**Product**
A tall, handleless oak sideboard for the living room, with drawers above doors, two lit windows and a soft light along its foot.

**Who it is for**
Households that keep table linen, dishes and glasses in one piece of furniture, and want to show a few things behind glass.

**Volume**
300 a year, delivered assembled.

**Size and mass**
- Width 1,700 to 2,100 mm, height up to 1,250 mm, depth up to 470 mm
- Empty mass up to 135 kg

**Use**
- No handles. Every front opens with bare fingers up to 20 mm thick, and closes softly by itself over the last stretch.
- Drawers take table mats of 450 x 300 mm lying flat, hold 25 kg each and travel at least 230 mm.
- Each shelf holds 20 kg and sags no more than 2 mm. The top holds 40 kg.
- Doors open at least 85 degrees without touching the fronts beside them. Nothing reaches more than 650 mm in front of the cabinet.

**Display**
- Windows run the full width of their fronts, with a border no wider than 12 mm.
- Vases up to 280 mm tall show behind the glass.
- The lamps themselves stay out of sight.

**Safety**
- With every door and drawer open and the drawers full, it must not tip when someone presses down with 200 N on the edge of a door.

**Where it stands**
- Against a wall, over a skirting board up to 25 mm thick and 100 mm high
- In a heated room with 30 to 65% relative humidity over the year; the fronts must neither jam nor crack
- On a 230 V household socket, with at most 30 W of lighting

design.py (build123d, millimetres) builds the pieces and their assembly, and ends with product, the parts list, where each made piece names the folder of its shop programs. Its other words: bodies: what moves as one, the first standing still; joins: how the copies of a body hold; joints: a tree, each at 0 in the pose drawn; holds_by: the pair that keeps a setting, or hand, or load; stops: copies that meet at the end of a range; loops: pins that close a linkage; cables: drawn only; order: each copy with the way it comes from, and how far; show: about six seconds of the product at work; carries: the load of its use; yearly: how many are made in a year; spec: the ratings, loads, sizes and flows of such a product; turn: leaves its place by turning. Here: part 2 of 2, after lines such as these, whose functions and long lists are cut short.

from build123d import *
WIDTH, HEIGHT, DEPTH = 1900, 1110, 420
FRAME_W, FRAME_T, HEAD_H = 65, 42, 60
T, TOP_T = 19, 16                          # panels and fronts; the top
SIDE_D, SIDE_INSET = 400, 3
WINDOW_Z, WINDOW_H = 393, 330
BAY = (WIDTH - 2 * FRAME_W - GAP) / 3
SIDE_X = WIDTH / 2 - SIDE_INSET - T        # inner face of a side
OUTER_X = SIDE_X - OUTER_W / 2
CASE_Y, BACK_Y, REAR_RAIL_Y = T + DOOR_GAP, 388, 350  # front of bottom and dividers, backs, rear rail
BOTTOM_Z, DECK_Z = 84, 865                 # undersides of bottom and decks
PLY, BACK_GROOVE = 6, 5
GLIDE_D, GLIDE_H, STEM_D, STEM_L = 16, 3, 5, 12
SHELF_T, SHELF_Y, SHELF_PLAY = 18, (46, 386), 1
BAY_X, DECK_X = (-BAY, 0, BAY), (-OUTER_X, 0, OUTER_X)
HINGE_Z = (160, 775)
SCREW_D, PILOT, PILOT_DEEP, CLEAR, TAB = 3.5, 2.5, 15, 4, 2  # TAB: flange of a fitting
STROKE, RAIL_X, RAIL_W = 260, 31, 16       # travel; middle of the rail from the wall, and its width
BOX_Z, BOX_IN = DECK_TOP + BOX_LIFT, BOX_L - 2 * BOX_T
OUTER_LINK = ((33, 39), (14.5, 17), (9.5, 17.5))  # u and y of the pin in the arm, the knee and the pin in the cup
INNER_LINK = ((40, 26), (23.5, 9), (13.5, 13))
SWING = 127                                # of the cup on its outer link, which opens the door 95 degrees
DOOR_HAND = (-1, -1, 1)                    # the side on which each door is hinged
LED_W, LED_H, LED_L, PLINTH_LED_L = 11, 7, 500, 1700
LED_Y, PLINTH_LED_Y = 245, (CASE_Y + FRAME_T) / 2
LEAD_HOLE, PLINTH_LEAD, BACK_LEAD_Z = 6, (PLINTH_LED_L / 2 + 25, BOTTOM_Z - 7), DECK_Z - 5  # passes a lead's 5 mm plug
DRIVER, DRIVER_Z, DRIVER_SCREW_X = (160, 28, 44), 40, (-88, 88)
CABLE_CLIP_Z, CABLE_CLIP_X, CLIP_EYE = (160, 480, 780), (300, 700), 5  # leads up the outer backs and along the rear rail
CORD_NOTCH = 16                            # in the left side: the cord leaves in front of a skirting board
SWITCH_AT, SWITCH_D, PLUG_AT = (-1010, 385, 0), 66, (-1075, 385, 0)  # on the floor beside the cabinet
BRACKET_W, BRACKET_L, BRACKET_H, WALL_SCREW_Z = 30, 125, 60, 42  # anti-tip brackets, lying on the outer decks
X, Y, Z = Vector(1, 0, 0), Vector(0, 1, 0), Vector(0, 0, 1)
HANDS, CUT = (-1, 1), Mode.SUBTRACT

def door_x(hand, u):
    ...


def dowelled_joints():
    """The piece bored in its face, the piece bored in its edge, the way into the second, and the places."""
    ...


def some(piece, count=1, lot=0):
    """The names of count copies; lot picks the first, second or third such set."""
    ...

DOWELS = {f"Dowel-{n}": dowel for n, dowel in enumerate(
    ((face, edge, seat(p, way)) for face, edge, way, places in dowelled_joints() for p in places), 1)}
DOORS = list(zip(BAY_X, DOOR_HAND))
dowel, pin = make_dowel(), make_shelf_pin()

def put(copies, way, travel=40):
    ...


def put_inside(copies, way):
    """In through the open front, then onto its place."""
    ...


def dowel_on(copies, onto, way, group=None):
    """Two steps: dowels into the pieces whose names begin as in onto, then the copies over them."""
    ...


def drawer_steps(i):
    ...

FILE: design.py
def glazed_steps(i, name):
    return [{"put": some("Pane", 1, i)},
            *[put([bar], s * way) for piece, way in (("Long edging", Z), ("Short edging", X)) for bar, s in zip(some(piece, 2, i), HANDS)],
            put(some("Steel batten", 2, i), Y), put(some("Edging screw", 8, i), Y),
            put([f"{name} upper panel-1", f"{name} lower panel-1"], -Y), put(some("Panel screw", 8, i), Y)]


def hinge_steps(i):
    return [*[put(hinge, Y) for hinge in zip(*[some(part, 2, i) for part in HINGE_PARTS])],
            put(some("Cup screw", 4, i), Y), put(some("Buffer", 2, i), Y)]

def door_joints(i, place):
    """The four-bar of a door's two hinges, and the pin that closes it."""
    x, hand = DOORS[i]
    outer, inner, door = (f"{place} {body}" for body in ("outer links", "inner links", "door"))

    def pin(link, end):
        return {"at": [x + door_x(hand, link[end][0]), link[end][1], HINGE_Z[0]], "axis": hand * Z}

    return [{"name": outer, "type": "hinge", "on": "body", "moves": outer, **pin(OUTER_LINK, 0)},
            {"name": inner, "type": "hinge", "on": "body", "moves": inner, **pin(INNER_LINK, 0)},
            {"name": door, "type": "hinge", "on": outer, "moves": door, **pin(OUTER_LINK, -1), "range": [0, SWING],
             "holds_by": [f"Hinge cup-{2 * i + 1}", f"Outer link-{2 * i + 1}"]}], {"between": [inner, door], **pin(INNER_LINK, -1)}


def copies_in(steps):
    return [copy for step in steps for copy in step["put"]]


def lead(*points):
    """The plus and minus wires of a light, side by side."""
    return [{"d": 1.6, "finish": colour, "through": [["body", Vector(p) + shift * (X + Z), way] for p, way in points]}
            for shift, colour in ((-0.8, "red plastic"), (0.8, "black plastic"))]


def cord(*points):
    # live and neutral lie in one sheath, drawn as one cable
    return {"d": 5, "finish": "black rubber", "through": [["body", p, way] for p, way in points]}


def made(name, material, finish):
    return {"folder": name.lower().replace(" ", "_"), "material": material, "finish": finish}


PLACES = ("left", "centre", "right")
HINGE_PARTS = ("Hinge cup", "Outer link", "Inner link", "Hinge arm")
DOOR_JOINTS, DOOR_LOOPS = zip(*[door_joints(i, place) for i, place in enumerate(PLACES)])
DRAWER_STEPS = [drawer_steps(i) for i in range(3)]
DOOR_STEPS = [steps + hinge_steps(i) for i, steps in enumerate((
    glazed_steps(0, "Left"),
    [{"put": ["Centre lower panel-1", "Centre upper panel-1"]}, put(["Centre middle panel-1"], Y), put(some("Oak batten", 2), Y),
     put(some("Batten washer", 16), Y), put(some("Batten screw", 16), Y)],
    glazed_steps(1, "Right")))]
SHELVES = ("Display shelf-1", "Centre shelf-1", "Display shelf-2")
BUFFERED = [f"{place.title()} {field} panel-1" for place in PLACES for field in ("lower", "upper")]
LIGHTS = ["Plinth light-1"] * 4 + ["Display light-1"] * 2 + ["Display light-2"] * 2
OAK = ["Top", "Bottom", "Left side", "Right side", "Divider", "Outer deck", "Centre deck", "Left upright", "Right upright",
       "Head rail", "Grip rail", "Plinth", "Rear rail", "Spacer", "Centre shelf", "Drawer front", "Door stop", "Shade strip", "Oak batten",
       "Left upper panel", "Left lower panel", "Right upper panel", "Right lower panel",
       "Centre upper panel", "Centre middle panel", "Centre lower panel"]
HINGE = {"bought": "clip-on cup hinge 35 mm, half overlay, 95 degrees, self-closing, damped, adjustable", "material": "steel", "finish": "nickel"}
WASHER = {"bought": "large washer DIN 9021 M4, 4.3 x 12 x 1", "material": "steel", "finish": "zinc steel"}
PORT_Y, LEAD_Y, RAIL_LEAD_Y = REAR_RAIL_Y + T + DRIVER[1] / 2, BACK_Y + PLY + CLIP_EYE, REAR_RAIL_Y + T + CLIP_EYE

product = {
    "name": "Oak highboard with lit windows",
    "yearly": 300,
    "pieces": {
        **{name: made(name, "oak", "oak") for name in OAK},
        **{name: made(name, "beech", "beech") for name in ("Box side", "Box front", "Box back")},
        **{name: made(name, "plywood", "oak") for name in ("Box bottom", "Centre back")},
        "Outer back": made("Outer back", "plywood", "#77755f paint"),
        "Display shelf": made("Display shelf", "plywood", "#3d3c2a paint"),
        "Steel batten": made("Steel batten", "structural steel S355", "black paint"),
        **{name: made(name, "aluminium 6063-T6", "aluminium") for name in ("Long edging", "Short edging")},
        "Pane": {"bought": "toughened glass pane 577 x 321 x 4", "material": "glass", "finish": "clear"},
        **{name: {**HINGE, "grams": grams} for name, grams in zip(HINGE_PARTS, (25, 6, 6, 33))},
        "Hinge plate": {"bought": "cross mounting plate 37/32 for clip-on cup hinge, slotted", "material": "steel", "finish": "nickel", "grams": 20},
        "Front washer": WASHER, "Batten washer": WASHER,
        **{f"{hand} {half}": {"bought": f"undermount drawer runner 350, 40 kg, self-closing, {hand.lower()}", "material": "steel",
                              "finish": "zinc steel", "grams": 300} for hand in ("Left", "Right") for half in ("runner", "runner rail")},
        **{f"{hand} clip": {"bought": f"locking clip for undermount runner, {hand.lower()}", "material": "acetal (POM)",
                            "finish": "grey plastic"} for hand in ("Left", "Right")},
        "Display light": {"bought": "LED light bar 500 mm 12 V 5 W, aluminium channel, plug-in lead", "material": "aluminium", "finish": "warm white", "grams": 55},
        "Plinth light": {"bought": "LED light bar 1700 mm 12 V 17 W, aluminium channel, plug-in lead", "material": "aluminium", "finish": "warm white", "grams": 190},
        "Light clip": {"bought": "mounting clip for 11 mm LED light bar", "material": "PC", "finish": "white plastic"},
        "Driver": {"bought": "LED driver 230 V to 12 V 36 W, class II, fused, cord grip, three plug-in ports", "material": "PC V0", "finish": "white plastic", "grams": 220},
        "Foot switch": {"bought": "two-pole cord foot switch 250 V 2 A with cord grips", "material": "PC V0", "finish": "black plastic", "grams": 50},
        "Mains plug": {"bought": "Europlug 250 V 2.5 A, moulded on two-core cord", "material": "PVC", "finish": "black plastic", "grams": 20},
        "Cable clip": {"bought": "self-adhesive cable clip 20 x 20", "material": "PA6", "finish": "white plastic"},
        "Wall bracket": {"bought": "slotted anti-tip angle bracket 125 x 60 x 30 x 2", "material": "steel", "finish": "zinc steel"},
        "Glide": {"bought": "knock-in furniture glide 16 x 3, ribbed stem 5", "material": "PA6", "finish": "black plastic"},
        "Buffer": {"bought": "knock-in door buffer 8 x 1.5, ribbed stem 5", "material": "TPE", "finish": "grey plastic"},
        "Shelf pin": {"bought": "plain shelf pin 5 x 16 with collar", "material": "steel", "finish": "nickel"},
        "Dowel": {"bought": "fluted beech dowel 8 x 35", "material": "beech", "finish": "beech"},
        **{f"{name} screw": {"bought": size} for name, size in {
            "Cup": "WOOD 3.5x16", "Plate": "WOOD 3.5x16", "Runner": "WOOD 3.5x16", "Driver": "WOOD 3.5x16", "Bracket": "WOOD 3.5x16",
            "Clip": "WOOD 3x20", "Back": "WOOD 3x20", "Light": "WOOD 3x16",
            "Panel": "TAPPING 3.5x19", "Front": "TAPPING 3.5x30", "Batten": "TAPPING 3.5x32",
            "Edging": "ISO7045 M3x12"}.items()},
    },
    "bodies": {
        "body": ["Bottom-1"],
        **{f"{place} drawer": copies_in(DRAWER_STEPS[i]) + [f"Left runner rail-{i + 1}", f"Right runner rail-{i + 1}"] for i, place in enumerate(PLACES)},
        **{f"{place} door": [c for c in copies_in(DOOR_STEPS[i]) if not c.startswith(HINGE_PARTS[1:])] for i, place in enumerate(PLACES)},
        **{f"{place} {link.lower()}s": some(link, 2, i) for i, place in enumerate(PLACES) for link in ("Outer link", "Inner link")},
    },

    "joins": [
        *[[name, piece, "glue"] for name, (face, edge, _) in DOWELS.items() for piece in (face, edge)],
        *[[face, edge, "glue"] for face, edge, _, _ in dowelled_joints()],
        *[[f"Pane-{i + 1}", bar, "glue"] for i in range(2) for bar in some("Long edging", 2, i) + some("Short edging", 2, i)],
        *[[buffer, panel, "press"] for buffer, panel in zip(some("Buffer", 6), BUFFERED)],
        *[[clip, f"Outer back-{i + 1}", "glue"] for i in range(2) for clip in some("Cable clip", 3, i)],
        *[[clip, "Rear rail-1", "glue"] for clip in some("Cable clip", 10)[6:]],
        ["Door stop-1", "Left upright-1", "glue"], ["Door stop-2", "Right upright-1", "glue"],
        ["Shade strip-1", "Bottom-1", "glue"],
        *[[arm, plate, "snap"] for arm, plate in zip(some("Hinge arm", 6), some("Hinge plate", 6))],
        *[[clip, light, "snap"] for clip, light in zip(some("Light clip", 8), LIGHTS)],
        *[[glide, foot, "press"] for i, name in enumerate(("Left", "Right"))
          for glide, foot in zip(some("Glide", 4, i), (f"{name} upright-1", f"{name} side-1", "Plinth-1", "Rear rail-1"))],
        *[[shelf, pin, "rests"] for i, shelf in enumerate(SHELVES) for pin in some("Shelf pin", 4, i)],
        *[[f"{hand} clip-{n}", f"{hand} runner rail-{n}", "snap"] for hand in ("Left", "Right") for n in (1, 2, 3)],
    ],
    "joints": [
        # holds_by: the spring in a runner or hinge holds it only when shut; open, it rests level
        # A drawer stops at the end of its stroke, and lifts off its rails once both clips are squeezed
        *[{"name": f"{place} drawer", "type": "slide", "on": "body", "moves": f"{place} drawer", "at": [x, T, BOX_Z], "axis": -Y,
           "range": [0, STROKE], "holds_by": [f"Left runner rail-{i + 1}", f"Left runner-{i + 1}"]}
          for i, (place, x) in enumerate(zip(PLACES, BAY_X))],
        *[joint for joints in DOOR_JOINTS for joint in joints],
    ],
    "loops": DOOR_LOOPS,
    "stops": [stop for i, place in enumerate(PLACES) for stop in (
        *[{"joint": f"{place} drawer", "at": end, "between": [f"Left runner rail-{i + 1}", f"Left runner-{i + 1}"]} for end in (0, STROKE)],
        {"joint": f"{place} door", "at": 0, "between": [f"Buffer-{2 * i + 1}", "Bottom-1"]},
        {"joint": f"{place} door", "at": SWING, "between": [f"Hinge cup-{2 * i + 1}", f"Outer link-{2 * i + 1}"]})],

    "cables": [
        cord((Vector(PLUG_AT) + 7 * Z, X), (Vector(SWITCH_AT) + (-SWITCH_D / 2, 0, 7), X)),
        cord((Vector(SWITCH_AT) + (SWITCH_D / 2, 0, 7), X),
             *[((x, SIDE_D - CORD_NOTCH / 2, GLIDE_H + CORD_NOTCH / 2), X) for x in (-WIDTH / 2, -SIDE_X)],
             *[((-x, RAIL_LEAD_Y, DRIVER_Z), X) for x in CABLE_CLIP_X[::-1]], ((-DRIVER[0] / 2, PORT_Y, DRIVER_Z), X)),
        *[wire for s in HANDS for wire in lead(
            ((s * 40, PORT_Y, DRIVER_Z + DRIVER[2] / 2), Z), ((s * 60, PORT_Y, BOTTOM_Z - 10), s * X),
            ((s * (OUTER_X - 60), LEAD_Y, BOTTOM_Z - 10), s * X),
            *[((s * OUTER_X, LEAD_Y, z), Z) for z in CABLE_CLIP_Z], ((s * OUTER_X, LEAD_Y + 6, BACK_LEAD_Z - 10), Z),
            ((s * OUTER_X, BACK_Y + PLY, BACK_LEAD_Z), -Y), ((s * OUTER_X, LED_Y + LED_W / 2, DECK_Z - TAB - LED_H / 2), -Y))],
        *lead(((DRIVER[0] / 2, PORT_Y, DRIVER_Z), X), *[((x, RAIL_LEAD_Y, DRIVER_Z), X) for x in CABLE_CLIP_X],
              ((PLINTH_LEAD[0] - 15, PORT_Y, PLINTH_LEAD[1] - 5), X), *[((PLINTH_LEAD[0], y, PLINTH_LEAD[1]), -Y) for y in (REAR_RAIL_Y + T, FRAME_T)],
              ((PLINTH_LED_L / 2, PLINTH_LED_Y, BOTTOM_Z - TAB - LED_H / 2), -X)),
    ],
    "order": [
        {"put": ["Bottom-1"]},
        *dowel_on(["Plinth-1", "Rear rail-1"], "Bottom", -Z),
        {"group": "core", "steps": [{"put": ["Centre deck-1"]}, *[step for n, s in zip((1, 2), HANDS) for step in (
            *dowel_on([f"Divider-{n}"], "Centre deck", s * X), *dowel_on([f"Outer deck-{n}"], "Divider", s * X))]]},
        *dowel_on(some("Divider", 2), "Bottom", Z, "@core"),
        *[step for i, (s, name) in enumerate(zip(HANDS, ("Left", "Right"))) for step in (
            *dowel_on([f"{name} side-1"], ("Bottom", "Outer deck", "Plinth", "Rear rail"), s * X),
            *dowel_on(some("Spacer", 4, i), name, -s * X))],
        *dowel_on(["Grip rail-1"], ("Outer deck", "Centre deck"), -Y),
        *dowel_on(["Left upright-1", "Right upright-1"], ("Left side", "Right side"), -Y),
        put(["Outer back-1", "Centre back-1", "Outer back-2"], Z, HEIGHT), put(some("Back screw", 18), Y),
        {"group": "top", "steps": [{"put": ["Top-1"]}, *dowel_on(["Head rail-1"], "Top", -Y)]},
        *dowel_on(["Top-1", "Head rail-1"], ("Divider", "Left", "Right"), Z, "@top"),
        put(some("Door stop", 2), -Y), put(["Shade strip-1"], -Z), put(some("Glide", 8), -Z),
        *[put([f"{name} runner-{n}", f"{name} runner rail-{n}"], -Y, DEPTH) for name in ("Left", "Right") for n in (1, 2, 3)],
        *[put(some("Runner screw", 6, i), -s * X) for i, s in enumerate(HANDS)],
        *[put(some(piece, count, i), -hand * X) for i, hand in enumerate(DOOR_HAND) for piece, count in (("Hinge plate", 2), ("Plate screw", 4))],
        put(some("Wall bracket", 2), Y, BRACKET_L), put(some("Bracket screw", 4), Z),
        *[put(copies, -Z) for copies in (some("Light clip", 4), some("Light screw", 4), ["Plinth light-1"])],
        *[put_inside(copies, -Z) for copies in (some("Light clip", 4, 1), some("Light screw", 4, 1), some("Display light", 2))],
        put(["Driver-1"], Y), put(some("Driver screw", 2), Y), put(some("Cable clip", 10), Y), put(["Foot switch-1", "Mains plug-1"], Y),
        *[put_inside(some("Shelf pin", 2, i), -HANDS[i % 2] * X) for i in range(6)], put(["Centre shelf-1"], -Y, DEPTH),
        # The display shelves go in tilted, past the uprights
        *[{**put([shelf], -Y, DEPTH), "turn": {"at": [s * ((BAY + T) / 2 + SHELF_PLAY), 0, WINDOW_Z], "axis": -s * Y, "angle": 28}}
          for shelf, s in zip(some("Display shelf", 2), HANDS)],
        *[step for i, place in enumerate(PLACES) for step in (
            {"group": f"{place} door", "steps": DOOR_STEPS[i]}, put([f"@{place} door"], -Y, 100))],
        *[step for i, place in enumerate(PLACES) for step in (
            {"group": f"{place} drawer", "steps": DRAWER_STEPS[i]}, put([f"@{place} drawer"], -Y, DEPTH))],
    ],
    "show": [{"light": True, "seconds": 1},
             {"move": {"left drawer": STROKE, "right door": SWING}, "seconds": 1.5},
             {"move": {"centre drawer": STROKE * 0.7, "right drawer": STROKE * 0.4, "left door": SWING, "centre door": SWING * 0.8}, "seconds": 1.5},
             {"move": {f"{place} {part}": 0 for place in PLACES for part in ("drawer", "door")}, "seconds": 2}],
    "carries": [{"on": ["Top-1"], "newtons": 400}, *[{"on": [shelf], "newtons": 200} for shelf in SHELVES],
                *[{"on": [bottom], "newtons": 250} for bottom in some("Box bottom", 3)]],
    "spec": {"size": [None, DEPTH, HEIGHT], "grams": 120000, "volts": 230, "watts": 27,
             "work": [{"drive": "centre drawer", "by": "hand", "out": "centre drawer", "travel": STROKE}]},
}
